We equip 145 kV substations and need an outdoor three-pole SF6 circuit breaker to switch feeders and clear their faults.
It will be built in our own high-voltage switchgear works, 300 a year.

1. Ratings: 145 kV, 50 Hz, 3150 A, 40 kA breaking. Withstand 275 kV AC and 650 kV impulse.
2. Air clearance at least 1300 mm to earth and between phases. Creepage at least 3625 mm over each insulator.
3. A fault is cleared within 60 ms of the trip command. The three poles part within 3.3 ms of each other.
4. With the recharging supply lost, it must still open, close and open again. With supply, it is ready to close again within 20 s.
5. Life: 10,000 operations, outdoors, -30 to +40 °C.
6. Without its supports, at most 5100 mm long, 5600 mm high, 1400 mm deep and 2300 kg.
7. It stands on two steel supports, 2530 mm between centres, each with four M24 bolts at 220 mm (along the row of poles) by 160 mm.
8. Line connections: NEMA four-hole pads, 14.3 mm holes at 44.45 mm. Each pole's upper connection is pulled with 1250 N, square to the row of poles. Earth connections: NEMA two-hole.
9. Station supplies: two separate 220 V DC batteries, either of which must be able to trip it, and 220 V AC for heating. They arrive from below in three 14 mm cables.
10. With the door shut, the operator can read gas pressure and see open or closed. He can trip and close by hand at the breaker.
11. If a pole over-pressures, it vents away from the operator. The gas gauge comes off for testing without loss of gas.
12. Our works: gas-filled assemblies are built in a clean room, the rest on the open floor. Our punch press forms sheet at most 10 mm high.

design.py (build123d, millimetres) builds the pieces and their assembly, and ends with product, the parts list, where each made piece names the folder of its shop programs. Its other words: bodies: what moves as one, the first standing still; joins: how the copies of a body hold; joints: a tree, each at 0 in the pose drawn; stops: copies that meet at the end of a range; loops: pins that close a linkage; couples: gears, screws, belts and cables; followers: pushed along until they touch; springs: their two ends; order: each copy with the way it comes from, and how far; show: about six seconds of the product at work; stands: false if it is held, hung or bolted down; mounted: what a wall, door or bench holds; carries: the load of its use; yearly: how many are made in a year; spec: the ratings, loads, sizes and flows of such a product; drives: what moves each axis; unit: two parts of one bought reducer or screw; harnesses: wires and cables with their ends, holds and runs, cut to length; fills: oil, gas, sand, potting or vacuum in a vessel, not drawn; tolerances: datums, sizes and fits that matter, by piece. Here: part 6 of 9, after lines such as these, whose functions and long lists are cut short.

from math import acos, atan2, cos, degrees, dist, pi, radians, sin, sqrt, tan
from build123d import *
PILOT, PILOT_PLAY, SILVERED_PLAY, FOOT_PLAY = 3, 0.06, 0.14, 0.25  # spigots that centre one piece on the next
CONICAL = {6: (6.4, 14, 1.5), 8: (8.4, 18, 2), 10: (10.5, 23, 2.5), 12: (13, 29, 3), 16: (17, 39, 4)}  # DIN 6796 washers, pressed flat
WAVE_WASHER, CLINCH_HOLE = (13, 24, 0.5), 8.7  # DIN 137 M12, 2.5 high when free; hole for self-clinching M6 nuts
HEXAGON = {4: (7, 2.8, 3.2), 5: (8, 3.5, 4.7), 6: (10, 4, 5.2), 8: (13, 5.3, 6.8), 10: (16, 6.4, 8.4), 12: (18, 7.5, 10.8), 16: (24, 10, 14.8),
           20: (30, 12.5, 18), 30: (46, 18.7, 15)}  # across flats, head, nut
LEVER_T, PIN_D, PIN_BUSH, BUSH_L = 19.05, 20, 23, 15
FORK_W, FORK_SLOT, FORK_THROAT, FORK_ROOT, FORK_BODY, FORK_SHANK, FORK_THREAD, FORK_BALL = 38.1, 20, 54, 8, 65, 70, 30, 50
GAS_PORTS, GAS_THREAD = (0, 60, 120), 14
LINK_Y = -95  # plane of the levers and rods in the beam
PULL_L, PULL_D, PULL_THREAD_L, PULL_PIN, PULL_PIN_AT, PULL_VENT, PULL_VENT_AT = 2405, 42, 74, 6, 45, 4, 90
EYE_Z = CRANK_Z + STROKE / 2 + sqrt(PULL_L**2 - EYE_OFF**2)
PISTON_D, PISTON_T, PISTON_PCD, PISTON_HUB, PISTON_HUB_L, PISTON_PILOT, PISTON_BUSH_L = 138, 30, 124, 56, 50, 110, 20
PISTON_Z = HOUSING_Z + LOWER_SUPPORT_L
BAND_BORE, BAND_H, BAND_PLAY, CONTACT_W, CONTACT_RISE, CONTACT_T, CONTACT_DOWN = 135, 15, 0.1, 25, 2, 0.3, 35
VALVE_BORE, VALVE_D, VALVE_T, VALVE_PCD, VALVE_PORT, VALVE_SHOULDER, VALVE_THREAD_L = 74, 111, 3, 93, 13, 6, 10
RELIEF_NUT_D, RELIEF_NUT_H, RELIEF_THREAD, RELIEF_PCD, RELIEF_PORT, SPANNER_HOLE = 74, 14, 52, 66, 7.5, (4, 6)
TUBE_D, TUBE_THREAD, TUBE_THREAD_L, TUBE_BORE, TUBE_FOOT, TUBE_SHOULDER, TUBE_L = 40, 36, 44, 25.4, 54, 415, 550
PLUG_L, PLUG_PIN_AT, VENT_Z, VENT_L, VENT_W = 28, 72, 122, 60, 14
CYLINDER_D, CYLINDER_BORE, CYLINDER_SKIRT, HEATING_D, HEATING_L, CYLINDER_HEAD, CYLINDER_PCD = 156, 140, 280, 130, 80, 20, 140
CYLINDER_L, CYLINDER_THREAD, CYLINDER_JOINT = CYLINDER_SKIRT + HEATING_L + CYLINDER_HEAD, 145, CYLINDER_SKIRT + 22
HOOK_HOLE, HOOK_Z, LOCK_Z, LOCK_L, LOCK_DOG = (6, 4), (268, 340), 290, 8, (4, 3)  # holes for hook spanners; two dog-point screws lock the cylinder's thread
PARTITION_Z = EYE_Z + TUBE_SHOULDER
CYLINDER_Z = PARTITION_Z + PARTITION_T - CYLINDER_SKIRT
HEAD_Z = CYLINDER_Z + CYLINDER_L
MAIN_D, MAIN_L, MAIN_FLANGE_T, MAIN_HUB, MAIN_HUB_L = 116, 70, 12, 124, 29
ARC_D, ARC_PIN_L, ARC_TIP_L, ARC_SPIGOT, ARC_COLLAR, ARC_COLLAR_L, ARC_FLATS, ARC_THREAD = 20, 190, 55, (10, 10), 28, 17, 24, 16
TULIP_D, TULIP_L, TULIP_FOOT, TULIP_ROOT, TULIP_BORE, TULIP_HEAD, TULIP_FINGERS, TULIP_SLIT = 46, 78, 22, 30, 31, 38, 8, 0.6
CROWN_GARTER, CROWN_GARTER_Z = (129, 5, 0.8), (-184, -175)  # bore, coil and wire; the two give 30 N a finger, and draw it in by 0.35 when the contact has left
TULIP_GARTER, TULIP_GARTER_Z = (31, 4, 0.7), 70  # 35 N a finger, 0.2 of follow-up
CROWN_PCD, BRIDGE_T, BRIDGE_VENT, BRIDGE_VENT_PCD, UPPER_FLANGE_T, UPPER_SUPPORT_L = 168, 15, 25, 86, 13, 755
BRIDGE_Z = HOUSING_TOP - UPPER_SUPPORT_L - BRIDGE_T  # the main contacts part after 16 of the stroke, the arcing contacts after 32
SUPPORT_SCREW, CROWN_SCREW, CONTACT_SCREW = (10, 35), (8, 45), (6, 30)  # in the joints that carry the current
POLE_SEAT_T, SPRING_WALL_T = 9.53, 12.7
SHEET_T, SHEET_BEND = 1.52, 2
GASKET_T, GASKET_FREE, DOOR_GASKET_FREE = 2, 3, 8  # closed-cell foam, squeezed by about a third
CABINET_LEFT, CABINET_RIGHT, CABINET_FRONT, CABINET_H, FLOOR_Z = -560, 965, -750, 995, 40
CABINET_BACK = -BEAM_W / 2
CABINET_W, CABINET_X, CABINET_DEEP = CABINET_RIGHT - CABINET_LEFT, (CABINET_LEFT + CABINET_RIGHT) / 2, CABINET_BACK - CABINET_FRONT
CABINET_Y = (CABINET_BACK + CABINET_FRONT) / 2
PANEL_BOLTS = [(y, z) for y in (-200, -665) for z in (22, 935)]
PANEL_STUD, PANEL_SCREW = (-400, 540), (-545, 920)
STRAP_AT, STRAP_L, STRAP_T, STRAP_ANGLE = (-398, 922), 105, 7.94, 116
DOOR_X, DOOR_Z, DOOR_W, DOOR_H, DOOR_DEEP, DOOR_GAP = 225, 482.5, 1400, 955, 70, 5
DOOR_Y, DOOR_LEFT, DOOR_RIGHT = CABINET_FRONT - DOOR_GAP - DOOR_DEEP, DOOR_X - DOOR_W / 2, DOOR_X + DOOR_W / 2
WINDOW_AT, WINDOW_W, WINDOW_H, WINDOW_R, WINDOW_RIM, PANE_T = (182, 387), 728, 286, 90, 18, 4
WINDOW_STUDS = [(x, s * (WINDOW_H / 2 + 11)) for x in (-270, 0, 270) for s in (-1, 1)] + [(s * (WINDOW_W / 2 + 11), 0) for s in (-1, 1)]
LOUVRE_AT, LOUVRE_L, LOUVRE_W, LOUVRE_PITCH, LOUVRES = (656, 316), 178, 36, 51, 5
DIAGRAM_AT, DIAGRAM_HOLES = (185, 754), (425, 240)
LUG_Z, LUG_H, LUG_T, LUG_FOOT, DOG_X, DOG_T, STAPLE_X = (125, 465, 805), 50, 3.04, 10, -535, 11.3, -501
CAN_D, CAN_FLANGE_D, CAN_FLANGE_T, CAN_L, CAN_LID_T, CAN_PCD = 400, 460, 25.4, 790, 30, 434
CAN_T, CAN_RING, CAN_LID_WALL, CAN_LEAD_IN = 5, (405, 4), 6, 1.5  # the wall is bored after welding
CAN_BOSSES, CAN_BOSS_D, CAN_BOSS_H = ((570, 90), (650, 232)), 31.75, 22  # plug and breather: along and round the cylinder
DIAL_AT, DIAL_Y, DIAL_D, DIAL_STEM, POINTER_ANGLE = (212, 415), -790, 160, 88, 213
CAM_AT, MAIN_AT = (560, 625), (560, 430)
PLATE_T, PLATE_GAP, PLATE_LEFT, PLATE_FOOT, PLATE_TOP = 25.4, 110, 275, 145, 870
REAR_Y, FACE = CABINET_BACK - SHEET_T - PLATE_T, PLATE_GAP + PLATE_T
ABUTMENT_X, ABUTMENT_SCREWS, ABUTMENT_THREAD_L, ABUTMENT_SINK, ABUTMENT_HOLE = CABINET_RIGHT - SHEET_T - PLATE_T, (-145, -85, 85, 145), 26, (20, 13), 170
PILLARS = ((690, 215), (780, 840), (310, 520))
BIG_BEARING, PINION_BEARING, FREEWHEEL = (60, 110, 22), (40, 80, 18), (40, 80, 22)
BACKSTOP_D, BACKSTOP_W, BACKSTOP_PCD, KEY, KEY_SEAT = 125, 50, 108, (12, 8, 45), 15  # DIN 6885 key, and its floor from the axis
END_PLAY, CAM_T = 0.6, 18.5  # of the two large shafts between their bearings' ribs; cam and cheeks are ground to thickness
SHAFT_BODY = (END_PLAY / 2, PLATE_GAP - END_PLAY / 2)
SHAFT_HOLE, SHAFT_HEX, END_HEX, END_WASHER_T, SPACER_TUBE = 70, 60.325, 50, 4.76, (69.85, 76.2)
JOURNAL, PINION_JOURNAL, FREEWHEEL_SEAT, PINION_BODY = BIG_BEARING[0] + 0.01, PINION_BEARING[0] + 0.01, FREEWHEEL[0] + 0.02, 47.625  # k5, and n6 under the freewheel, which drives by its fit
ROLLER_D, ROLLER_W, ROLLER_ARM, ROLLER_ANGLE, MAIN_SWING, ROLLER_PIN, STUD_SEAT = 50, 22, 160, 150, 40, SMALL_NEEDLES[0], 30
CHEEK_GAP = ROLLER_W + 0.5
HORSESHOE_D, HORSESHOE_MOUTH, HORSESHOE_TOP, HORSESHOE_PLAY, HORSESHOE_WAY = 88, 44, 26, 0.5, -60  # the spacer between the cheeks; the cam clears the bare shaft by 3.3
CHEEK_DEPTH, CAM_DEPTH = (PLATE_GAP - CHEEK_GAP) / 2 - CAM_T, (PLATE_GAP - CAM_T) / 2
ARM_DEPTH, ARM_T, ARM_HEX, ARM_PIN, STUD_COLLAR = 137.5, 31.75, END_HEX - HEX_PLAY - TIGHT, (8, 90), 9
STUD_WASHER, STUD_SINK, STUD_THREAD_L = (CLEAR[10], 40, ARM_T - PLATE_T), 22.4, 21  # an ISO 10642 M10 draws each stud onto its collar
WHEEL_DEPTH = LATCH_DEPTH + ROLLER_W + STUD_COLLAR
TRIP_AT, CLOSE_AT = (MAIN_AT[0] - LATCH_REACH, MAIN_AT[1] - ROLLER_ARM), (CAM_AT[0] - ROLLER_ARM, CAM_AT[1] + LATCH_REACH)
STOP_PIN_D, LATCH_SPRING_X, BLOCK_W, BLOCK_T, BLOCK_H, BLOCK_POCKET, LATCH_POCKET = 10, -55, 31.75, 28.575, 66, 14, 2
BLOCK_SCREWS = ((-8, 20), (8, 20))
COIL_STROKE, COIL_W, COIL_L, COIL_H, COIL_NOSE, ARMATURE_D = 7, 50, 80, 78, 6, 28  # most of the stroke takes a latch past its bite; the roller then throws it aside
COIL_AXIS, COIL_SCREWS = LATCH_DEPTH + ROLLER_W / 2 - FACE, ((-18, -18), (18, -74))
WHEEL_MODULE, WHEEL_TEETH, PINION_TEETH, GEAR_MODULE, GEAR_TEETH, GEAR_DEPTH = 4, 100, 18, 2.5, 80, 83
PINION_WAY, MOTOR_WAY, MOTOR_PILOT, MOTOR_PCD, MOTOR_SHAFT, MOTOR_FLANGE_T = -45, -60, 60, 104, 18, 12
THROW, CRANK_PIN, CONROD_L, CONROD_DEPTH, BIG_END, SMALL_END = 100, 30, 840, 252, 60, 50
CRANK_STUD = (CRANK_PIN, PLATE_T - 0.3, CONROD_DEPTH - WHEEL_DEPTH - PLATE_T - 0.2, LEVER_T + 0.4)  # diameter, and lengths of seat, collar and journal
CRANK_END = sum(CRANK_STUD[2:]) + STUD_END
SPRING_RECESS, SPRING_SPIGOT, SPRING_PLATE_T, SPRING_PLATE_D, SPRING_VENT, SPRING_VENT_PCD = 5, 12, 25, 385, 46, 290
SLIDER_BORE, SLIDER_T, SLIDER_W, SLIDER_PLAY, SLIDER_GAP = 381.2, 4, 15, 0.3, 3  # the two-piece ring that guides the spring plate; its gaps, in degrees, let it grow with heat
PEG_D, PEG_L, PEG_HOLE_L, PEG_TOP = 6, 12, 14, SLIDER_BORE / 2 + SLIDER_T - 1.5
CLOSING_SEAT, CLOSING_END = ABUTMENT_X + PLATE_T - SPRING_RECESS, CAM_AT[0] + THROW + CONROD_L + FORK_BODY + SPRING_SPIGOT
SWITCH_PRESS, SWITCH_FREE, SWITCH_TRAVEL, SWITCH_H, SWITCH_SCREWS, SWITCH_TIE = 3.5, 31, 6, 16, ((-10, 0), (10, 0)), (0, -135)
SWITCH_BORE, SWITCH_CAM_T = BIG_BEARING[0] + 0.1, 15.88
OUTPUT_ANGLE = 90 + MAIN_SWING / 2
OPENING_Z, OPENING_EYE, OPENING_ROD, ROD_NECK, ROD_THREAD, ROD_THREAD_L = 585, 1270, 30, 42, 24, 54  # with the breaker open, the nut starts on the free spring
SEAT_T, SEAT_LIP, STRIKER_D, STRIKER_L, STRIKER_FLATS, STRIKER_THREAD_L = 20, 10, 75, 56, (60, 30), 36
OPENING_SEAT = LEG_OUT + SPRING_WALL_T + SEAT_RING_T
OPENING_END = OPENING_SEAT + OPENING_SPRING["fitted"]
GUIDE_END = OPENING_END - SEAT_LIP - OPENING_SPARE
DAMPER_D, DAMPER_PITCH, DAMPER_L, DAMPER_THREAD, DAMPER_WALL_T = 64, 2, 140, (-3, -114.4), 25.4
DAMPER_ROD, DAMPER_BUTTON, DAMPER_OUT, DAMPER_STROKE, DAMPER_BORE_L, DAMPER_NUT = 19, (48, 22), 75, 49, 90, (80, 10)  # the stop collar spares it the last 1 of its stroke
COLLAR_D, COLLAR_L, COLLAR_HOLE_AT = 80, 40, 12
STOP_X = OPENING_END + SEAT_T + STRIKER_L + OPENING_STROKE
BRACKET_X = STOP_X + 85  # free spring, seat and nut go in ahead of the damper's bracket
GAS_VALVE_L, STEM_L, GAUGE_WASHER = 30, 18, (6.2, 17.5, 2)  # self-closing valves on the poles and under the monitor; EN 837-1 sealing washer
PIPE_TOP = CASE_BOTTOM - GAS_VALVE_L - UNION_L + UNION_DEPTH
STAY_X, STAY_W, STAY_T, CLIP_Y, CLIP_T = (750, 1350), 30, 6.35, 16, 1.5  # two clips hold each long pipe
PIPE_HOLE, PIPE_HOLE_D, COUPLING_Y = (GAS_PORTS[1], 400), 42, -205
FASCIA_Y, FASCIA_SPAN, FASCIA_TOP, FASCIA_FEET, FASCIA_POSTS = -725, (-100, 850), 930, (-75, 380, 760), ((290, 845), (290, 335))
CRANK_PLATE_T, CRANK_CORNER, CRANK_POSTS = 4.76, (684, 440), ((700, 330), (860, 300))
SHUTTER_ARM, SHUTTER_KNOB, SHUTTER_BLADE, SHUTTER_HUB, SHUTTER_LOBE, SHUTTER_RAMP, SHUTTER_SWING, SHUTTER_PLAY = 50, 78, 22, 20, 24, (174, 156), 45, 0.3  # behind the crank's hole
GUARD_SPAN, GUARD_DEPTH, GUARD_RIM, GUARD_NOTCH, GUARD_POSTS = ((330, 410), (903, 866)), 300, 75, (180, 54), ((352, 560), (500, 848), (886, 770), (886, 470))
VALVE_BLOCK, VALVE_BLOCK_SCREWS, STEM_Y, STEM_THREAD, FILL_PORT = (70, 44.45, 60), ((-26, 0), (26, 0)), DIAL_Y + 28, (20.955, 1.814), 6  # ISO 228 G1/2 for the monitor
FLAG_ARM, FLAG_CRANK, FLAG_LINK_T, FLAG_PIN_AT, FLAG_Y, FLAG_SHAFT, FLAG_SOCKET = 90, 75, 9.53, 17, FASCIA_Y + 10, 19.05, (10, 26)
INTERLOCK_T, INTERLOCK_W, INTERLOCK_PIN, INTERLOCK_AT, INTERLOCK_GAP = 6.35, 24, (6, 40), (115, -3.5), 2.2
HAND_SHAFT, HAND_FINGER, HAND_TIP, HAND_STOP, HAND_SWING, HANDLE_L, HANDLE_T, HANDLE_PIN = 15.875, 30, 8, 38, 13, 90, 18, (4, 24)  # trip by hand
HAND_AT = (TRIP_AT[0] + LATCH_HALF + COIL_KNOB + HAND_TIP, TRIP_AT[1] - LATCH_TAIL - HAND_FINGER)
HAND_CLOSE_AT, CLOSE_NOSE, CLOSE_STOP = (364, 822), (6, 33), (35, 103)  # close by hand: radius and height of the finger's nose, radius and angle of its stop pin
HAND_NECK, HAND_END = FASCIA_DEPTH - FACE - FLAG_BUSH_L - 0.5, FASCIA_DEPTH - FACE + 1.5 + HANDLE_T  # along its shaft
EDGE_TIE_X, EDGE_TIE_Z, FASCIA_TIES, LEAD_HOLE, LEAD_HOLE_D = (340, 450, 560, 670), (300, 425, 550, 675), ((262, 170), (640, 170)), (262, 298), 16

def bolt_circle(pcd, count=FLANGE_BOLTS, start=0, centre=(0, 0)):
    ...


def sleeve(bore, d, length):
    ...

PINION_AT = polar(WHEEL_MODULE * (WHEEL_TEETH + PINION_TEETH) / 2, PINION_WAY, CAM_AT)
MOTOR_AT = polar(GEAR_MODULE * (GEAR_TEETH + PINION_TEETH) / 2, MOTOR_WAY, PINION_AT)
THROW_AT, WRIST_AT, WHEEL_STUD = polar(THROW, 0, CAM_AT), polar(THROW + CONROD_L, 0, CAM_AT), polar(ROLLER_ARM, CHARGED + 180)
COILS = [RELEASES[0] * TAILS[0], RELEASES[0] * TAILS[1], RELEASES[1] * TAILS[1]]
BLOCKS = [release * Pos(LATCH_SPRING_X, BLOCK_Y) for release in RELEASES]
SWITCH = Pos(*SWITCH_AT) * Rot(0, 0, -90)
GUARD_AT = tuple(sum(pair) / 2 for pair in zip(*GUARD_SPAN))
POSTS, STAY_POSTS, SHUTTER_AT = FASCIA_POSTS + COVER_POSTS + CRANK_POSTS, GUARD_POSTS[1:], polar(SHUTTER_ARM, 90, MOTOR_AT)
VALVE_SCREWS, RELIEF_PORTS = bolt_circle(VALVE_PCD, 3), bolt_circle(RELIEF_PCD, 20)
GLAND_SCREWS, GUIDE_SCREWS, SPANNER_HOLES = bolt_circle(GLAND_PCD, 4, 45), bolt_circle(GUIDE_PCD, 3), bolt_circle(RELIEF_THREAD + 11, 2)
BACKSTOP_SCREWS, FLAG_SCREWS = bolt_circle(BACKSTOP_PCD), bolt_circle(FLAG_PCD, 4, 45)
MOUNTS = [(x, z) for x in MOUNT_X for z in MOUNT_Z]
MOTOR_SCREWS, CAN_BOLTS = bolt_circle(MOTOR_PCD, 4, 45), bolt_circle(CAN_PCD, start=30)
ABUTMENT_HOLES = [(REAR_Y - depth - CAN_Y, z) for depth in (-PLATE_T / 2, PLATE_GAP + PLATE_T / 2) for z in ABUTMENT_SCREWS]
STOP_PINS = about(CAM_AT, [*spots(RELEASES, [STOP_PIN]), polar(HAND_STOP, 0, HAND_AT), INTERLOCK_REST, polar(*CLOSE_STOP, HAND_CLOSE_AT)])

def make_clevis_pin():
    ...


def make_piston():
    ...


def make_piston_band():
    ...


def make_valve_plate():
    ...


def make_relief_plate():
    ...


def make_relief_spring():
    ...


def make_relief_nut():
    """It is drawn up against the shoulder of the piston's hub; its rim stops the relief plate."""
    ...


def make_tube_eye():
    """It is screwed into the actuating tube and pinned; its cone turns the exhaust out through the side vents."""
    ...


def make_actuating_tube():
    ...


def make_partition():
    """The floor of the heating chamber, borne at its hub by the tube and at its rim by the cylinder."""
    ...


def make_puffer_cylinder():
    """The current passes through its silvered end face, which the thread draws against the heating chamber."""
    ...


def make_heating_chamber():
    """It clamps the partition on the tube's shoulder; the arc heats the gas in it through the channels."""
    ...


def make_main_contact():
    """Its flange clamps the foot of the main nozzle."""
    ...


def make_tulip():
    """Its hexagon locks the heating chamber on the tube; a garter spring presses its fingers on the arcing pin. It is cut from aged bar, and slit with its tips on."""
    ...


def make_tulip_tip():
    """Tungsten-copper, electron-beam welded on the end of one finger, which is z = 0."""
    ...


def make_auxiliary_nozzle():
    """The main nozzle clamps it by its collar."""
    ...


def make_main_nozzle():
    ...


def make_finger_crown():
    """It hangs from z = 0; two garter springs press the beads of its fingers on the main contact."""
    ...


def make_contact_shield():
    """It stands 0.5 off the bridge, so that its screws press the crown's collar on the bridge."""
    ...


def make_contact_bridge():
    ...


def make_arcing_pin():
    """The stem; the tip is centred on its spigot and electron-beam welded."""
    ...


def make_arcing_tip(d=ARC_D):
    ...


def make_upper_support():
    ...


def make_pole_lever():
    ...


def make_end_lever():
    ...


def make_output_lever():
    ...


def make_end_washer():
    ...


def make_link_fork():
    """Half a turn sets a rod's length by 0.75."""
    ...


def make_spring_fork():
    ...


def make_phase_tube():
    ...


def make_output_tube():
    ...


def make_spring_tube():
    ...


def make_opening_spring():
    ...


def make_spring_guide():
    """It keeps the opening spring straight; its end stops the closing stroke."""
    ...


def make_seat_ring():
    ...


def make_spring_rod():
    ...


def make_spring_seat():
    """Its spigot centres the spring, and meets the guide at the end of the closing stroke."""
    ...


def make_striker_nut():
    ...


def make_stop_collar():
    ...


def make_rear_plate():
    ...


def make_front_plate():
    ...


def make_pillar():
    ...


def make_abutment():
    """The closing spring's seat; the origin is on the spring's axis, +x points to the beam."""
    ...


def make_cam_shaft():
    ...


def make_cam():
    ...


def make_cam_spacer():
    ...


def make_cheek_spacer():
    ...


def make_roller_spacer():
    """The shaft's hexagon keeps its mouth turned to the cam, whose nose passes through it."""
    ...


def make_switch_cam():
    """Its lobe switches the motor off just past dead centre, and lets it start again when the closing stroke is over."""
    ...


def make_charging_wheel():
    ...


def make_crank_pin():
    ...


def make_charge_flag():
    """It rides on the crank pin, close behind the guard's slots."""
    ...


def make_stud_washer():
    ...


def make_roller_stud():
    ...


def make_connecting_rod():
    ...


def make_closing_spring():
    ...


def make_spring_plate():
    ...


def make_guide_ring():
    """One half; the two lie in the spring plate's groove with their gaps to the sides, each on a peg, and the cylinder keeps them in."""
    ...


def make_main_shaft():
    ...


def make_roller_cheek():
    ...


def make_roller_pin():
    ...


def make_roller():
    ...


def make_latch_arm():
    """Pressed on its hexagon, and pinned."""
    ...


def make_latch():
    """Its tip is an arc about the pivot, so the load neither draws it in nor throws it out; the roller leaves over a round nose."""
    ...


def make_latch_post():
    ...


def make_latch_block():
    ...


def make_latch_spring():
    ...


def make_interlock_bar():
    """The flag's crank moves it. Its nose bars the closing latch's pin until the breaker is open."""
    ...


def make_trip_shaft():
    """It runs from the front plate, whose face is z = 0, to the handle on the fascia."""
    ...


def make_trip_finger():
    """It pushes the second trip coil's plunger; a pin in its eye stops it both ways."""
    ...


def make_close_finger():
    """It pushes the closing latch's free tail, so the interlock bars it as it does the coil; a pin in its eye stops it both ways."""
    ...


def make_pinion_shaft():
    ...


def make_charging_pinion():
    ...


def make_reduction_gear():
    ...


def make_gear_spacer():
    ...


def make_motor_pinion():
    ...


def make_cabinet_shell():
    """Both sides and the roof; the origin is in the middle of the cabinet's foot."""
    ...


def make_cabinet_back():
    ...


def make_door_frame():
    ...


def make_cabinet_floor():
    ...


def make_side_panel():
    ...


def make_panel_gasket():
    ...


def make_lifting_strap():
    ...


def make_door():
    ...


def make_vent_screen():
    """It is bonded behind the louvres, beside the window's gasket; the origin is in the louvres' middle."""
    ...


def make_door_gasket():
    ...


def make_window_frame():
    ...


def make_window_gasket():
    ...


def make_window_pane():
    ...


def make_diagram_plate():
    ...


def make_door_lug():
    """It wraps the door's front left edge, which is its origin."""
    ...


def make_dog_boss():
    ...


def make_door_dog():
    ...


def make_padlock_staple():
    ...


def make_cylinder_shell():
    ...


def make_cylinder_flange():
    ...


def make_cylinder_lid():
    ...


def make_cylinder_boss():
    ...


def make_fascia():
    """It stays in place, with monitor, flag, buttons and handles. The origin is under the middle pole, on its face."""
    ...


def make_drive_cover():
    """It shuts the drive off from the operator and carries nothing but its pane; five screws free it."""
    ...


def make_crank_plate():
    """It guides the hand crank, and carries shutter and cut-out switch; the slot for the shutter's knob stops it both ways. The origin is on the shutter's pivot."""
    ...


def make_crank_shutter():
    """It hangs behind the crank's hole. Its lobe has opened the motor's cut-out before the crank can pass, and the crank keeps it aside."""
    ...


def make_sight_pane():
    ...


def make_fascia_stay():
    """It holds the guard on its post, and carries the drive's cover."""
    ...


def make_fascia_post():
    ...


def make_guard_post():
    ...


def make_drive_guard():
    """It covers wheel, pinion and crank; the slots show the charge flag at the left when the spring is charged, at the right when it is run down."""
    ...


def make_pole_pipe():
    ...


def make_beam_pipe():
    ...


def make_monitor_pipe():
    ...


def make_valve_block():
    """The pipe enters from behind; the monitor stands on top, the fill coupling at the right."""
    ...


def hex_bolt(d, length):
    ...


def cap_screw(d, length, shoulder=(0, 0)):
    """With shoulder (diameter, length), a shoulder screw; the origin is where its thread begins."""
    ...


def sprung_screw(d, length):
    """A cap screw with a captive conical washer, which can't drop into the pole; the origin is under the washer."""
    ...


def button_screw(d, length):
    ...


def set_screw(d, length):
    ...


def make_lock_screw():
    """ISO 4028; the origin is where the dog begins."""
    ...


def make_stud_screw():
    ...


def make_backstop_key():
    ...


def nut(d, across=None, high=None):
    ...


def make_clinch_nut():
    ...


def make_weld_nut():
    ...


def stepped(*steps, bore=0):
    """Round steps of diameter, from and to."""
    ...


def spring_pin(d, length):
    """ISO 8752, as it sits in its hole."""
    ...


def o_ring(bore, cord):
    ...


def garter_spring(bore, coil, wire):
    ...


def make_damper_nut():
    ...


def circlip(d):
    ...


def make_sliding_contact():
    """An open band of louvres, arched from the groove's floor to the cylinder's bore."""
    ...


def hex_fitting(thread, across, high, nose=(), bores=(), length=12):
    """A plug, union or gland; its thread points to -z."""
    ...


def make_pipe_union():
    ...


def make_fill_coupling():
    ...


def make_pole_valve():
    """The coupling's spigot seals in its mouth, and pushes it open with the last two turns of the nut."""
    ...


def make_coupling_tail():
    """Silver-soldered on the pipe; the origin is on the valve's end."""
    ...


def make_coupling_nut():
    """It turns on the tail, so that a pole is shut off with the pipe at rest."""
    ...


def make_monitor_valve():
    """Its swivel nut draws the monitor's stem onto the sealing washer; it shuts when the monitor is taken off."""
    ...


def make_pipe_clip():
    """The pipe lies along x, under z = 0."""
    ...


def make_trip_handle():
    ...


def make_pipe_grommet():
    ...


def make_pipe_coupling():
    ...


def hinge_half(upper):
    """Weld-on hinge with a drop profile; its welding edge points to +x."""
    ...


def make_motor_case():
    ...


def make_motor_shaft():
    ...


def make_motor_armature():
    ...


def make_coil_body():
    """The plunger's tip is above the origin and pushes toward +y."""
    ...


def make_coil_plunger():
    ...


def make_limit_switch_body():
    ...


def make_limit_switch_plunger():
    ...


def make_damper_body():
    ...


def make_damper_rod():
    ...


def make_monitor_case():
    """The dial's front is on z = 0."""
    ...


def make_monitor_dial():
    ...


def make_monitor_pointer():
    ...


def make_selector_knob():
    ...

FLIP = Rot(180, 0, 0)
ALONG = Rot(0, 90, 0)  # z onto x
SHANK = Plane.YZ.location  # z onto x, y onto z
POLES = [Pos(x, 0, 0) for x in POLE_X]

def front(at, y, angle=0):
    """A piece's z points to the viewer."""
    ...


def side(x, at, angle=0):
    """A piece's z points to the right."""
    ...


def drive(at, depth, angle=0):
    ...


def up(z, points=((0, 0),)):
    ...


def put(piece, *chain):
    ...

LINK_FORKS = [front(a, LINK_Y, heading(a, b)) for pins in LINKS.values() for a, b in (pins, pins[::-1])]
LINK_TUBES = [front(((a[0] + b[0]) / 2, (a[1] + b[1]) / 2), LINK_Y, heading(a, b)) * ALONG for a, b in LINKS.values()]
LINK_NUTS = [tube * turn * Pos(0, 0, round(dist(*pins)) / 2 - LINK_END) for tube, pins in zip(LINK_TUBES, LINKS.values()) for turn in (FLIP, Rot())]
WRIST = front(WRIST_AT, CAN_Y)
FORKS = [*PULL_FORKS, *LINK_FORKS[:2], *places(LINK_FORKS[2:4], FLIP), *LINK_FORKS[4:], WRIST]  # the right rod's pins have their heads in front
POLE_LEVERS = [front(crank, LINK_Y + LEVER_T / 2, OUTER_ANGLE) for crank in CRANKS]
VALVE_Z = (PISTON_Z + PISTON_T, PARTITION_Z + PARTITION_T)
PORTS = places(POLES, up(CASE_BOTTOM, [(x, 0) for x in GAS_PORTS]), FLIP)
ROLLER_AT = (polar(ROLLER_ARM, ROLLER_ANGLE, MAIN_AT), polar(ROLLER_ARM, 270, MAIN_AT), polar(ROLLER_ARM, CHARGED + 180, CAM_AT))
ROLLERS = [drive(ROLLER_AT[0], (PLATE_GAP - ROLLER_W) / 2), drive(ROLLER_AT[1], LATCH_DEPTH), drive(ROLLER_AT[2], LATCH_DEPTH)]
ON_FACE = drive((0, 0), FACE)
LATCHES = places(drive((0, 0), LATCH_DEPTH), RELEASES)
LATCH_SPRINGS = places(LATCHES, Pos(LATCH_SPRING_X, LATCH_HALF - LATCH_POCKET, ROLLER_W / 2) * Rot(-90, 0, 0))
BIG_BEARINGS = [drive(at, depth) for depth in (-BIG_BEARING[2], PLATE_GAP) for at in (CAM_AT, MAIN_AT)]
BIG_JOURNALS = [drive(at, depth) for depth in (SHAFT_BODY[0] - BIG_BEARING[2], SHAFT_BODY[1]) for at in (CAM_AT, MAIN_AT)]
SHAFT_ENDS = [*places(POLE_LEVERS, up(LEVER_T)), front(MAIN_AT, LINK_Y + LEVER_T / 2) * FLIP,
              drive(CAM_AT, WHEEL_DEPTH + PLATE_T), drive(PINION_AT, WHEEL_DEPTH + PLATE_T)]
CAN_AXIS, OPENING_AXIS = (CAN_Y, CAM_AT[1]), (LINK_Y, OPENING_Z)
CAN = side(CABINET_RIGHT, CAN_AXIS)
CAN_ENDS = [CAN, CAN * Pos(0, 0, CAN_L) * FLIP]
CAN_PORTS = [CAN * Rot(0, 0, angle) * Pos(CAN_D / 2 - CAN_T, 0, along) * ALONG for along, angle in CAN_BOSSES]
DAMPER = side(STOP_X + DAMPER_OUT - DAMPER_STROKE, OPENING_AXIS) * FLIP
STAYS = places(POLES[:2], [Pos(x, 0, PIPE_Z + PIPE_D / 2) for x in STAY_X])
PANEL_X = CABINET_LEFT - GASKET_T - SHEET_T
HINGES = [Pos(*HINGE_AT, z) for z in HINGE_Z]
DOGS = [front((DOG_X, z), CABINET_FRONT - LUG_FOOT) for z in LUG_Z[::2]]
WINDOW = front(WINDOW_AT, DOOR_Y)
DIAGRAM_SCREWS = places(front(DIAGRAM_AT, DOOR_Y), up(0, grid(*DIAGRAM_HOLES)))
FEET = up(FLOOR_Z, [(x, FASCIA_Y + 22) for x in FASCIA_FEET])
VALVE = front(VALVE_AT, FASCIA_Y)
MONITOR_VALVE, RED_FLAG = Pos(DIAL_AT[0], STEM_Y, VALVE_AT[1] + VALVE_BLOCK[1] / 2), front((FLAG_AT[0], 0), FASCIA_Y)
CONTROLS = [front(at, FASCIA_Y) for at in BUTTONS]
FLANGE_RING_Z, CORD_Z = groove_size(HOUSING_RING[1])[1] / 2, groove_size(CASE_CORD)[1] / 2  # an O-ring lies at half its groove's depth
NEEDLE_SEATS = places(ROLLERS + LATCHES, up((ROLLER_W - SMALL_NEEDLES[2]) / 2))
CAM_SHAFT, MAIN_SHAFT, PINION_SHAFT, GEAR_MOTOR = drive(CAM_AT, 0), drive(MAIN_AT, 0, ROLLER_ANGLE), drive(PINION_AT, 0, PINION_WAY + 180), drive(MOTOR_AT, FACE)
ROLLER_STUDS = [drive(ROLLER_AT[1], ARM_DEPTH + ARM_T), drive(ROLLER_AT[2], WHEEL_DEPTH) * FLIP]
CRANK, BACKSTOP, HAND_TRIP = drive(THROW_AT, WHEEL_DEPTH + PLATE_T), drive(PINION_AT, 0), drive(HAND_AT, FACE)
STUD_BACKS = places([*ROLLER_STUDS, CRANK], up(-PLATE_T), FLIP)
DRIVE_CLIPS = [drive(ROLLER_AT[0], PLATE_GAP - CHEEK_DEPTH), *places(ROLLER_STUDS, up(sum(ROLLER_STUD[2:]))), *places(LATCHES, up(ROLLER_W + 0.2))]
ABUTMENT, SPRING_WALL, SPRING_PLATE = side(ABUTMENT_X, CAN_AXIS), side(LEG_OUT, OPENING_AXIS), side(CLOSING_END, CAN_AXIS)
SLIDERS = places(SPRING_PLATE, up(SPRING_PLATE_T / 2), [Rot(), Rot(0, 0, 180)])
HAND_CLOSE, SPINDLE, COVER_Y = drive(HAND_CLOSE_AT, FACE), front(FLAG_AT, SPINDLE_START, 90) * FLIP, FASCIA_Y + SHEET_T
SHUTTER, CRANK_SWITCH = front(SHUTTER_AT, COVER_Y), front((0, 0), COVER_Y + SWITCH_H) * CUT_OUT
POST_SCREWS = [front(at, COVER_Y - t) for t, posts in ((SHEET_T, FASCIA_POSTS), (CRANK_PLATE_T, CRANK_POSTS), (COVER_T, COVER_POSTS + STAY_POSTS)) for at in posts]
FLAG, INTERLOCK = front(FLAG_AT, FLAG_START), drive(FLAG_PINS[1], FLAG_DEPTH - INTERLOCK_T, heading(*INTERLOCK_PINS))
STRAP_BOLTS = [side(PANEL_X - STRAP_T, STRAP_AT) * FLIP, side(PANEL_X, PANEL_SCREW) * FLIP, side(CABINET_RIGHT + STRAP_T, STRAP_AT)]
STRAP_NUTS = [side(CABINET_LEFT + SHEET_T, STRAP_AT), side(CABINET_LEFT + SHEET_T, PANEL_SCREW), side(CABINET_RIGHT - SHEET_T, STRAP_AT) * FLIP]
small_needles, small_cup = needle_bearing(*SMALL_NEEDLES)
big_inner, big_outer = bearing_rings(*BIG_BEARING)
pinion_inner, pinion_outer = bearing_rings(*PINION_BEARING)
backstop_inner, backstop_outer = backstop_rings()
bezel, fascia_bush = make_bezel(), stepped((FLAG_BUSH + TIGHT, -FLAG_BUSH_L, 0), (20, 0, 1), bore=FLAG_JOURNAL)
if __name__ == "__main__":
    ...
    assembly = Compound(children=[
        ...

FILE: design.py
        *put(make_sliding_contact(), POLES, up(PISTON_Z - CONTACT_DOWN)),  # Sliding contact
        *put(make_piston(), POLES, up(PISTON_Z)),  # Piston
        *put(make_piston_band(), POLES, up(PISTON_Z + PILOT)),  # Piston band
        *put(sleeve(TUBE_D, TUBE_D + 4, PISTON_BUSH_L), POLES, up(VALVE_Z[0] - PISTON_BUSH_L) + up(PISTON_Z - PISTON_HUB_L)),  # Piston bush
        *put(cap_screw(6, 40), POLES, up(VALVE_Z[0], bolt_circle(PISTON_PCD))),  # Piston screw
        *put(make_valve_plate(), POLES, [Pos(0, 0, z) for z in VALVE_Z]),  # Valve plate
        *put(cap_screw(4, 8, (5, VALVE_SHOULDER)), POLES, [Pos(0, 0, z) for z in VALVE_Z], up(0, VALVE_SCREWS)),  # Valve screw
        *put(make_relief_plate(), POLES, up(PISTON_Z - VALVE_T)),  # Relief plate
        *put(make_relief_spring(), POLES, up(PISTON_Z - PISTON_HUB_L + RELIEF_NUT_H)),  # Relief spring
        *put(make_relief_nut(), POLES, up(PISTON_Z - PISTON_HUB_L)),  # Relief nut
        *put(make_actuating_tube(), POLES, up(EYE_Z)),  # Actuating tube
        *put(make_tube_eye(), POLES, up(EYE_Z)),  # Tube eye
        *put(spring_pin(PULL_PIN, 35), POLES, front((0, EYE_Z + PLUG_PIN_AT), 17.5)),  # Tube pin
        *put(make_partition(), POLES, up(PARTITION_Z)),  # Partition
        *put(make_puffer_cylinder(), POLES, up(CYLINDER_Z)),  # Puffer cylinder
        *put(make_heating_chamber(), POLES, up(CYLINDER_Z)),  # Heating chamber
        *put(make_lock_screw(), POLES, [Rot(), Rot(0, 0, 180)], front((0, CYLINDER_Z + LOCK_Z), -CYLINDER_THREAD / 2)),  # Lock screw
        *put(make_tulip(), POLES, up(HEAD_Z)),  # Tulip
        *put(make_tulip_tip(), POLES, up(HEAD_Z + TULIP_L), PolarLocations(0, TULIP_FINGERS).locations),  # Tulip tip
        *put(garter_spring(*TULIP_GARTER), POLES, up(HEAD_Z + TULIP_GARTER_Z)),  # Tulip spring
        *put(make_auxiliary_nozzle(), POLES, up(HEAD_Z)),  # Auxiliary nozzle
        *put(make_main_nozzle(), POLES, up(HEAD_Z)),  # Main nozzle
        *put(make_main_contact(), POLES, up(HEAD_Z)),  # Main contact
        *put(sprung_screw(*CONTACT_SCREW), POLES, up(HEAD_Z + MAIN_FLANGE_T, bolt_circle(CYLINDER_PCD))),  # Contact screw
        *put(make_finger_crown(), POLES, up(BRIDGE_Z)),  # Finger crown
        *put(garter_spring(*CROWN_GARTER), POLES, [Pos(0, 0, BRIDGE_Z + z) for z in CROWN_GARTER_Z]),  # Crown spring
        *put(make_contact_shield(), POLES, up(BRIDGE_Z)),  # Contact shield
        *put(make_contact_bridge(), POLES, up(BRIDGE_Z)),  # Contact bridge
        *put(make_arcing_pin(), POLES, up(BRIDGE_Z)),  # Arcing pin
        *put(make_arcing_tip(), POLES, up(BRIDGE_Z - ARC_PIN_L)),  # Arcing tip
        *put(sleeve(*CONICAL[16]), POLES, up(BRIDGE_Z + BRIDGE_T + PILOT)),  # Arcing pin washer
        *put(nut(16), POLES, up(BRIDGE_Z + BRIDGE_T + PILOT + CONICAL[16][2])),  # Arcing pin nut
        *put(make_upper_support(), POLES, up(BRIDGE_Z + BRIDGE_T)),  # Upper support
        *put(sprung_screw(*CROWN_SCREW), POLES, up(BRIDGE_Z + BRIDGE_T + UPPER_FLANGE_T, bolt_circle(CROWN_PCD))),  # Crown screw

        *put(make_pole_lever(), POLE_LEVERS[:2]),  # Pole lever
        *put(make_end_lever(), POLE_LEVERS[2]),  # End lever
        *put(make_output_lever(), front(MAIN_AT, LINK_Y + LEVER_T / 2, OUTPUT_ANGLE)),  # Output lever
        *put(make_end_washer(), SHAFT_ENDS),  # End washer
        *put(sleeve(*CONICAL[12]), SHAFT_ENDS, up(END_WASHER_T)),  # End lock washer
        *put(hex_bolt(12, 25), SHAFT_ENDS, up(END_WASHER_T + CONICAL[12][2])),  # End bolt
        *put(make_link_fork(), LINK_FORKS, SHANK),  # Link fork
        *put(make_spring_fork(), WRIST, SHANK),  # Spring fork
        *put(make_phase_tube(), LINK_TUBES[:2]),  # Phase tube
        *put(make_output_tube(), LINK_TUBES[2]),  # Output tube
        *put(make_spring_tube(), LINK_TUBES[3]),  # Spring tube
        *put(nut(30), LINK_NUTS + [SPRING_PLATE * Pos(0, 0, SPRING_PLATE_T + k * HEXAGON[30][2]) for k in (0, 1)]),  # Lock nut
        *put(make_clevis_pin(), FORKS, up(-FORK_W / 2)),  # Clevis pin
        *put(circlip(PIN_D), FORKS, up(FORK_W / 2)),  # Pin circlip
        *put(sleeve(PIN_D, PIN_BUSH, BUSH_L), FORKS, up(-BUSH_L / 2)),  # Pin bush
        *put(make_spring_guide(), SPRING_WALL, up(SPRING_WALL_T)),  # Spring guide
        *put(cap_screw(8, 30), SPRING_WALL, up(0, GUIDE_SCREWS), FLIP),  # Guide screw

        *put(sleeve(OPENING_ROD, OPENING_ROD + 4, BUSH_L), [SPRING_WALL, side(GUIDE_END - BUSH_L, OPENING_AXIS)]),  # Guide bush
        *put(make_seat_ring(), SPRING_WALL, up(SPRING_WALL_T)),  # Seat ring
        *put(make_opening_spring(), side(OPENING_SEAT, OPENING_AXIS)),  # Opening spring
        *put(make_spring_rod(), front((OPENING_EYE, OPENING_Z), LINK_Y), SHANK),  # Spring rod
        *put(make_spring_seat(), side(OPENING_END, OPENING_AXIS)),  # Spring seat
        *put(make_striker_nut(), side(OPENING_END + SEAT_T, OPENING_AXIS)),  # Striker nut
        *put(make_stop_collar(), side(STOP_X, OPENING_AXIS)),  # Stop collar
        *put(make_damper_body(), DAMPER),  # Damper body
        *put(make_damper_rod(), DAMPER),  # Damper rod
        *put(make_damper_nut(), [side(x, OPENING_AXIS) for x in (BRACKET_X + DAMPER_WALL_T, BRACKET_X - DAMPER_NUT[1], STOP_X + COLLAR_L)]),  # Damper nut

        *put(make_rear_plate(), CAM_SHAFT, up(-PLATE_T)),  # Rear plate
        *put(make_front_plate(), CAM_SHAFT, up(PLATE_GAP)),  # Front plate
        *put(make_pillar(), [drive(at, 0) for at in PILLARS]),  # Pillar
        *put(hex_bolt(16, 50), ON_FACE, up(0, PILLARS) + up(-FACE, MOUNTS[2:])),  # Drive bolt
        *put(make_abutment(), ABUTMENT),  # Abutment
        *put(cap_screw(12, 35), ABUTMENT, up(PLATE_T - ABUTMENT_SINK[1], ABUTMENT_HOLES)),  # Abutment screw
        *put(big_outer, BIG_BEARINGS),  # Shaft bearing outer
        *put(big_inner, BIG_JOURNALS),  # Shaft bearing inner
        *put(make_cam_shaft(), CAM_SHAFT),  # Cam shaft
        *put(make_cam(), CAM_SHAFT, up(CAM_DEPTH)),  # Cam
        *put(make_cam_spacer(), CAM_SHAFT, up(SHAFT_BODY[0]) + up(CAM_DEPTH + CAM_T)),  # Cam spacer
        *put(make_charging_wheel(), CAM_SHAFT, up(WHEEL_DEPTH)),  # Charging wheel
        *put(make_crank_pin(), CRANK),  # Crank pin
        *put(sleeve(CRANK_PIN, CRANK_PIN + 4, BUSH_L), drive(THROW_AT, CONROD_DEPTH + (LEVER_T - BUSH_L) / 2)),  # Crank bush
        *put(circlip(CRANK_PIN), CRANK, up(sum(CRANK_STUD[2:]))),  # Crank circlip
        *put(make_charge_flag(), CRANK, up(CRANK_END)),  # Charge flag
        *put(button_screw(6, 10), CRANK, up(CRANK_END + SHEET_T)),  # Charge flag screw
        *put(make_connecting_rod(), drive(THROW_AT, CONROD_DEPTH)),  # Connecting rod
        *put(make_closing_spring(), side(CLOSING_SEAT, CAN_AXIS)),  # Closing spring
        *put(make_spring_plate(), SPRING_PLATE),  # Spring plate
        *put(make_guide_ring(), SLIDERS, up(-SLIDER_W / 2)),  # Guide ring
        *put(spring_pin(PEG_D, PEG_L), SLIDERS, front((0, 0), PEG_L - PEG_TOP)),  # Guide peg
        *put(make_main_shaft(), MAIN_SHAFT),  # Main shaft
        *put(make_roller_cheek(), MAIN_SHAFT, up(CHEEK_DEPTH) + up(CHEEK_DEPTH + CAM_T + CHEEK_GAP)),  # Roller cheek
        *put(make_cheek_spacer(), MAIN_SHAFT, up(SHAFT_BODY[0]) + up(PLATE_GAP - CHEEK_DEPTH)),  # Cheek spacer
        *put(make_roller_spacer(), MAIN_SHAFT, up(CHEEK_DEPTH + CAM_T), Rot(0, 0, HORSESHOE_WAY)),  # Roller spacer
        *put(make_roller_pin(), drive(ROLLER_AT[0], CHEEK_DEPTH)),  # Roller pin
        *put(make_latch_arm(), drive(MAIN_AT, ARM_DEPTH, 270)),  # Latch arm
        *put(spring_pin(*ARM_PIN), drive(MAIN_AT, ARM_DEPTH + ARM_T / 2), ALONG, up(-ARM_PIN[1] / 2)),  # Arm pin
        *put(make_roller_stud(), ROLLER_STUDS),  # Roller stud
        *put(make_stud_washer(), STUD_BACKS),  # Stud washer
        *put(make_stud_screw(), STUD_BACKS, up(STUD_WASHER[2])),  # Stud screw
        *put(make_roller(), ROLLERS),  # Roller
        *put(small_cup, NEEDLE_SEATS),  # Small needle cup
        *put(small_needles, NEEDLE_SEATS),  # Small needles
        *put(circlip(ROLLER_PIN), DRIVE_CLIPS),  # Drive circlip
        *put(make_latch(), LATCHES),  # Latch
        *put(make_latch_post(), [drive(at, 0) for at in (TRIP_AT, CLOSE_AT)]),  # Latch post
        *put(make_latch_spring(), LATCH_SPRINGS),  # Latch spring
        *put(make_latch_block(), ON_FACE, BLOCKS),  # Latch block
        *put(cap_screw(6, 80), ON_FACE, BLOCKS, up(BLOCK_H, BLOCK_SCREWS)),  # Block screw
        *put(stepped((STOP_PIN_D, 0, 90)), CAM_SHAFT, up(PLATE_GAP, STOP_PINS)),  # Stop pin
        *put(make_coil_body(), ON_FACE, COILS),  # Release coil
        *put(make_coil_plunger(), ON_FACE, COILS),  # Coil plunger
        *put(cap_screw(6, 90), ON_FACE, COILS, up(COIL_H, COIL_SCREWS)),  # Coil screw
        *put(spring_pin(*INTERLOCK_PIN), LATCHES[1], up(ROLLER_W - INTERLOCK_PIN[1], [INTERLOCK_AT])),  # Interlock pin
        *put(make_interlock_bar(), INTERLOCK),  # Interlock bar
        *put(make_trip_shaft(), HAND_TRIP),  # Trip shaft
        *put(make_trip_finger(), HAND_TRIP, up(COIL_AXIS - FLAG_LINK_T / 2)),  # Trip finger
        *put(make_trip_handle(), HAND_TRIP, up(HAND_END - HANDLE_T)),  # Trip handle
        *put(make_trip_shaft(), HAND_CLOSE),  # Close shaft
        *put(make_close_finger(), HAND_CLOSE, up(COIL_AXIS - FLAG_LINK_T / 2)),  # Close finger
        *put(make_trip_handle(), HAND_CLOSE, up(HAND_END - HANDLE_T), Rot(0, 0, 180)),  # Close handle
        *put(spring_pin(*HANDLE_PIN), [HAND_TRIP, HAND_CLOSE], front((0, HAND_END - HANDLE_T / 2), HANDLE_PIN[1] / 2)),  # Handle pin
        *put(fascia_bush, [front(at, FASCIA_Y) for at in (HAND_AT, HAND_CLOSE_AT)]),  # Trip bush
        *put(make_switch_cam(), drive(CAM_AT, ARM_DEPTH)),  # Switch cam
        *put(set_screw(8, 20), drive(CAM_AT, ARM_DEPTH + SWITCH_CAM_T / 2, -90), ALONG, up(JOURNAL / 2 + 20)),  # Cam set screw
        *put(make_limit_switch_body(), ON_FACE, SWITCH),  # Limit switch body
        *put(make_limit_switch_plunger(), ON_FACE, SWITCH),  # Limit switch plunger
        *put(cap_screw(4, 25), ON_FACE, SWITCH, up(SWITCH_H, SWITCH_SCREWS)),  # Switch screw
        *put(make_pinion_shaft(), PINION_SHAFT),  # Pinion shaft
        *put(make_charging_pinion(), PINION_SHAFT, up(WHEEL_DEPTH)),  # Charging pinion
        *put(make_reduction_gear(), drive(PINION_AT, GEAR_DEPTH, MOTOR_WAY + 180 / GEAR_TEETH)),  # Reduction gear
        *put(sleeve(*FREEWHEEL), PINION_SHAFT, up(GEAR_DEPTH)),  # Freewheel
        *put(make_gear_spacer(), PINION_SHAFT, up(GEAR_DEPTH + FREEWHEEL[2])),  # Gear spacer
        *put(pinion_outer, PINION_SHAFT, up(PLATE_GAP) + up(-PINION_BEARING[2])),  # Pinion bearing outer
        *put(pinion_inner, PINION_SHAFT, up(PLATE_GAP) + up(-PINION_BEARING[2])),  # Pinion bearing inner
        *put(backstop_outer, BACKSTOP),  # Backstop outer
        *put(backstop_inner, PINION_SHAFT),  # Backstop inner
        *put(make_backstop_key(), PINION_SHAFT),  # Backstop key
        *put(cap_screw(8, 65), BACKSTOP, up(BACKSTOP_W, BACKSTOP_SCREWS)),  # Backstop screw
        *put(make_motor_case(), GEAR_MOTOR),  # Motor case
        *put(make_motor_shaft(), GEAR_MOTOR),  # Motor shaft
        *put(make_motor_armature(), GEAR_MOTOR),  # Motor armature
        *put(make_motor_pinion(), drive(MOTOR_AT, GEAR_DEPTH - 1)),  # Motor pinion
        *put(cap_screw(8, 25), GEAR_MOTOR, up(MOTOR_FLANGE_T, MOTOR_SCREWS)),  # Motor screw
        *put(make_guard_post(), ON_FACE, up(0, GUARD_POSTS)),  # Guard post
        *put(make_drive_guard(), drive(GUARD_AT, GUARD_DEPTH)),  # Drive guard
        *put(make_fascia_stay(), [drive(at, GUARD_DEPTH) for at in STAY_POSTS]),  # Fascia stay
        *put(cap_screw(8, 16), drive(GUARD_POSTS[0], GUARD_DEPTH)),  # Guard screw

        *put(make_cabinet_shell(), Pos(CABINET_X, CABINET_Y)),  # Cabinet shell
        *put(make_cabinet_back(), front((CABINET_X, 0), CABINET_BACK)),  # Cabinet back
        *put(make_door_frame(), front((CABINET_X, 0), CABINET_FRONT + SHEET_T)),  # Door frame
        *put(make_cabinet_floor(), Pos(CABINET_X, CABINET_Y, FLOOR_Z)),  # Cabinet floor
        *put(hex_bolt(16, 25), [front(at, CABINET_BACK - SHEET_T) for at in MOUNTS[:2]]),  # Cabinet bolt
        *put(make_weld_nut(), [side(CABINET_LEFT + SHEET_T, at) for at in PANEL_BOLTS]),  # Weld nut
        *put(make_panel_gasket(), side(CABINET_LEFT, (CABINET_Y, 0))),  # Panel gasket
        *put(make_side_panel(), side(CABINET_LEFT - GASKET_T, (CABINET_Y, 0))),  # Side panel
        *put(hex_bolt(12, 25), [side(PANEL_X, at) for at in (*PANEL_BOLTS, PANEL_STUD)], FLIP),  # Panel bolt
        *put(make_lifting_strap(), [side(x, STRAP_AT, STRAP_ANGLE) for x in (PANEL_X - STRAP_T, CABINET_RIGHT)]),  # Lifting strap
        *put(hex_bolt(8, 25), STRAP_BOLTS),  # Strap bolt
        *put(nut(8), STRAP_NUTS),  # Strap nut
        *put(make_door_gasket(), front((DOOR_X, DOOR_Z), CABINET_FRONT)),  # Door gasket
        *put(make_door(), front((DOOR_X, DOOR_Z), DOOR_Y)),  # Door
        *put(hinge_half(False), HINGES, Rot(0, 0, 90)),  # Hinge lower half
        *put(hinge_half(True), HINGES, Rot(0, 0, 180)),  # Hinge upper half
        *put(make_window_frame(), WINDOW),  # Window frame
        *put(make_window_gasket(), WINDOW, up(-SHEET_T)),  # Window gasket
        *put(make_window_pane(), WINDOW, up(-SHEET_T - GASKET_T)),  # Window pane
        *put(stepped((5, 0, 16)), WINDOW, up(0, WINDOW_STUDS), FLIP),  # Window stud
        *put(nut(5), WINDOW, up(-SHEET_T - GASKET_T - PANE_T, WINDOW_STUDS), FLIP),  # Window nut
        *put(make_vent_screen(), front(LOUVRE_AT, DOOR_Y + SHEET_T)),  # Vent screen
        *put(make_diagram_plate(), front(DIAGRAM_AT, DOOR_Y + SHEET_T)),  # Diagram plate
        *put(button_screw(6, 12), DIAGRAM_SCREWS),  # Diagram screw
        *put(nut(6), DIAGRAM_SCREWS, up(-2 * SHEET_T), FLIP),  # Diagram nut
        *put(make_door_lug(), [Pos(DOOR_LEFT, DOOR_Y, z) for z in LUG_Z]),  # Door lug
        *put(make_dog_boss(), DOGS, up(-LUG_FOOT)),  # Dog boss
        *put(make_door_dog(), DOGS),  # Door dog
        *put(sleeve(*WAVE_WASHER), DOGS, up(DOG_T)),  # Wave washer
        *put(cap_screw(10, 16, (12, 12)), DOGS),  # Dog screw
        *put(make_padlock_staple(), Pos(STAPLE_X, CABINET_FRONT, LUG_Z[1])),  # Padlock staple

        *put(make_cylinder_shell(), CAN, up(CAN_FLANGE_T)),  # Cylinder shell
        *put(make_cylinder_flange(), CAN_ENDS),  # Cylinder flange
        *put(o_ring(*CAN_RING), CAN_ENDS, up(CORD_Z)),  # Cylinder O-ring
        *put(cap_screw(8, 45), CAN, up(CAN_FLANGE_T, CAN_BOLTS)),  # Cylinder screw
        *put(make_cylinder_lid(), CAN, up(CAN_L)),  # Cylinder lid
        *put(hex_bolt(8, 65), CAN, up(CAN_L + CAN_LID_T, CAN_BOLTS)),  # Lid bolt
        *put(nut(8), CAN, up(CAN_L - CAN_FLANGE_T, CAN_BOLTS), FLIP),  # Lid nut
        *put(make_cylinder_boss(), CAN_PORTS),  # Cylinder boss
        *put(hex_fitting(20, 27, 12), CAN_PORTS[0], up(CAN_BOSS_H)),  # Grease plug
        *put(hex_fitting(20, 27, 12, (24, 22), [(4, -12, 22)]), CAN_PORTS[1], up(CAN_BOSS_H)),  # Breather

        *put(hex_fitting(GAS_THREAD, 19, 8), PORTS[:2] + PORTS[7:]),  # Gas plug
        *put(make_pipe_union(), VALVE, FLIP),  # Pipe union
        *put(make_pole_valve(), PORTS[2:7]),  # Pole valve
        *put(make_coupling_tail(), PORTS[2:7], up(GAS_VALVE_L)),  # Coupling tail
        *put(make_coupling_nut(), PORTS[2:7], up(GAS_VALVE_L)),  # Coupling nut
        *put(make_pole_pipe(), POLES[:2], Pos(GAS_PORTS[2], 0, PIPE_TOP)),  # Pole pipe
        *put(make_pipe_clip(), STAYS),  # Pipe clip
        *put(hex_bolt(6, 8), STAYS, Pos(0, CLIP_Y, -CLIP_T), FLIP),  # Clip screw
        *put(make_beam_pipe(), Pos(GAS_PORTS[1], 0, PIPE_TOP)),  # Beam pipe
        *put(make_pipe_grommet(), front(PIPE_HOLE, CABINET_BACK - SHEET_T)),  # Pipe grommet
        *put(make_pipe_coupling(), front(PIPE_HOLE, COUPLING_Y)),  # Pipe coupling
        *put(make_monitor_pipe(), Pos(PIPE_HOLE[0], COUPLING_Y - 8, PIPE_HOLE[1])),  # Monitor pipe
        *put(make_valve_block(), VALVE),  # Valve block
        *put(cap_screw(6, 12), VALVE, up(-SHEET_T, VALVE_BLOCK_SCREWS), FLIP),  # Valve block screw
        *put(make_fill_coupling(), VALVE, Pos(VALVE_BLOCK[0] / 2, 0, FASCIA_Y - STEM_Y), ALONG),  # Fill coupling
        *put(make_monitor_valve(), MONITOR_VALVE),  # Monitor valve
        *put(sleeve(*GAUGE_WASHER), MONITOR_VALVE, up(GAS_VALVE_L - STEM_L - GAUGE_WASHER[2])),  # Monitor washer
        *put(make_monitor_case(), front(DIAL_AT, DIAL_Y)),  # Monitor case
        *put(make_monitor_dial(), front(DIAL_AT, DIAL_Y)),  # Monitor dial
        *put(make_monitor_pointer(), front(DIAL_AT, DIAL_Y, POINTER_ANGLE)),  # Monitor pointer

        *put(make_fascia(), Pos(0, FASCIA_Y)),  # Fascia
        *put(stepped((LEAD_HOLE_D + 6, -SHEET_T - 2, -SHEET_T), (LEAD_HOLE_D, -SHEET_T, 0), (LEAD_HOLE_D + 2, 0, 2), bore=11), front(LEAD_HOLE, FASCIA_Y)),  # Lead grommet
        *put(make_drive_cover(), front(CAM_AT, COVER_Y)),  # Drive cover
        *put(make_sight_pane(), front(CAM_AT, COVER_Y)),  # Sight pane
        *put(make_crank_plate(), SHUTTER),  # Crank plate
        *put(make_crank_shutter(), SHUTTER, up(-FLAG_LINK_T - SHUTTER_PLAY)),  # Crank shutter
        *put(cap_screw(6, 11, (8, 10)), SHUTTER, FLIP),  # Shutter pivot
        *put(nut(6), SHUTTER, up(CRANK_PLATE_T)),  # Shutter nut
        *put(cap_screw(6, 11, (8, 20)), SHUTTER, Pos(0, -SHUTTER_KNOB, -SHUTTER_PLAY)),  # Shutter knob
        *put(make_limit_switch_body(), CRANK_SWITCH),  # Crank switch body
        *put(make_limit_switch_plunger(), CRANK_SWITCH),  # Crank switch plunger
        *put(cap_screw(4, 25), CRANK_SWITCH, up(SWITCH_H + CRANK_PLATE_T, SWITCH_SCREWS)),  # Crank switch screw
        *put(nut(4), CRANK_SWITCH, up(0, SWITCH_SCREWS), FLIP),  # Crank switch nut
        *put(make_fascia_post(), ON_FACE, up(0, POSTS)),  # Fascia post
        *put(cap_screw(8, 16), POST_SCREWS),  # Fascia screw
        *put(make_clinch_nut(), FEET, FLIP),  # Clinch nut
        *put(hex_bolt(6, 12), FEET, up(2 * SHEET_T)),  # Foot bolt
        *put(bezel, CONTROLS[:2]),  # Push button barrel
        *put(stepped((22, 4, 12)), CONTROLS[:2]),  # Push button
        *put(bezel, CONTROLS[2]),  # Selector barrel
        *put(make_selector_knob(), CONTROLS[2]),  # Selector knob
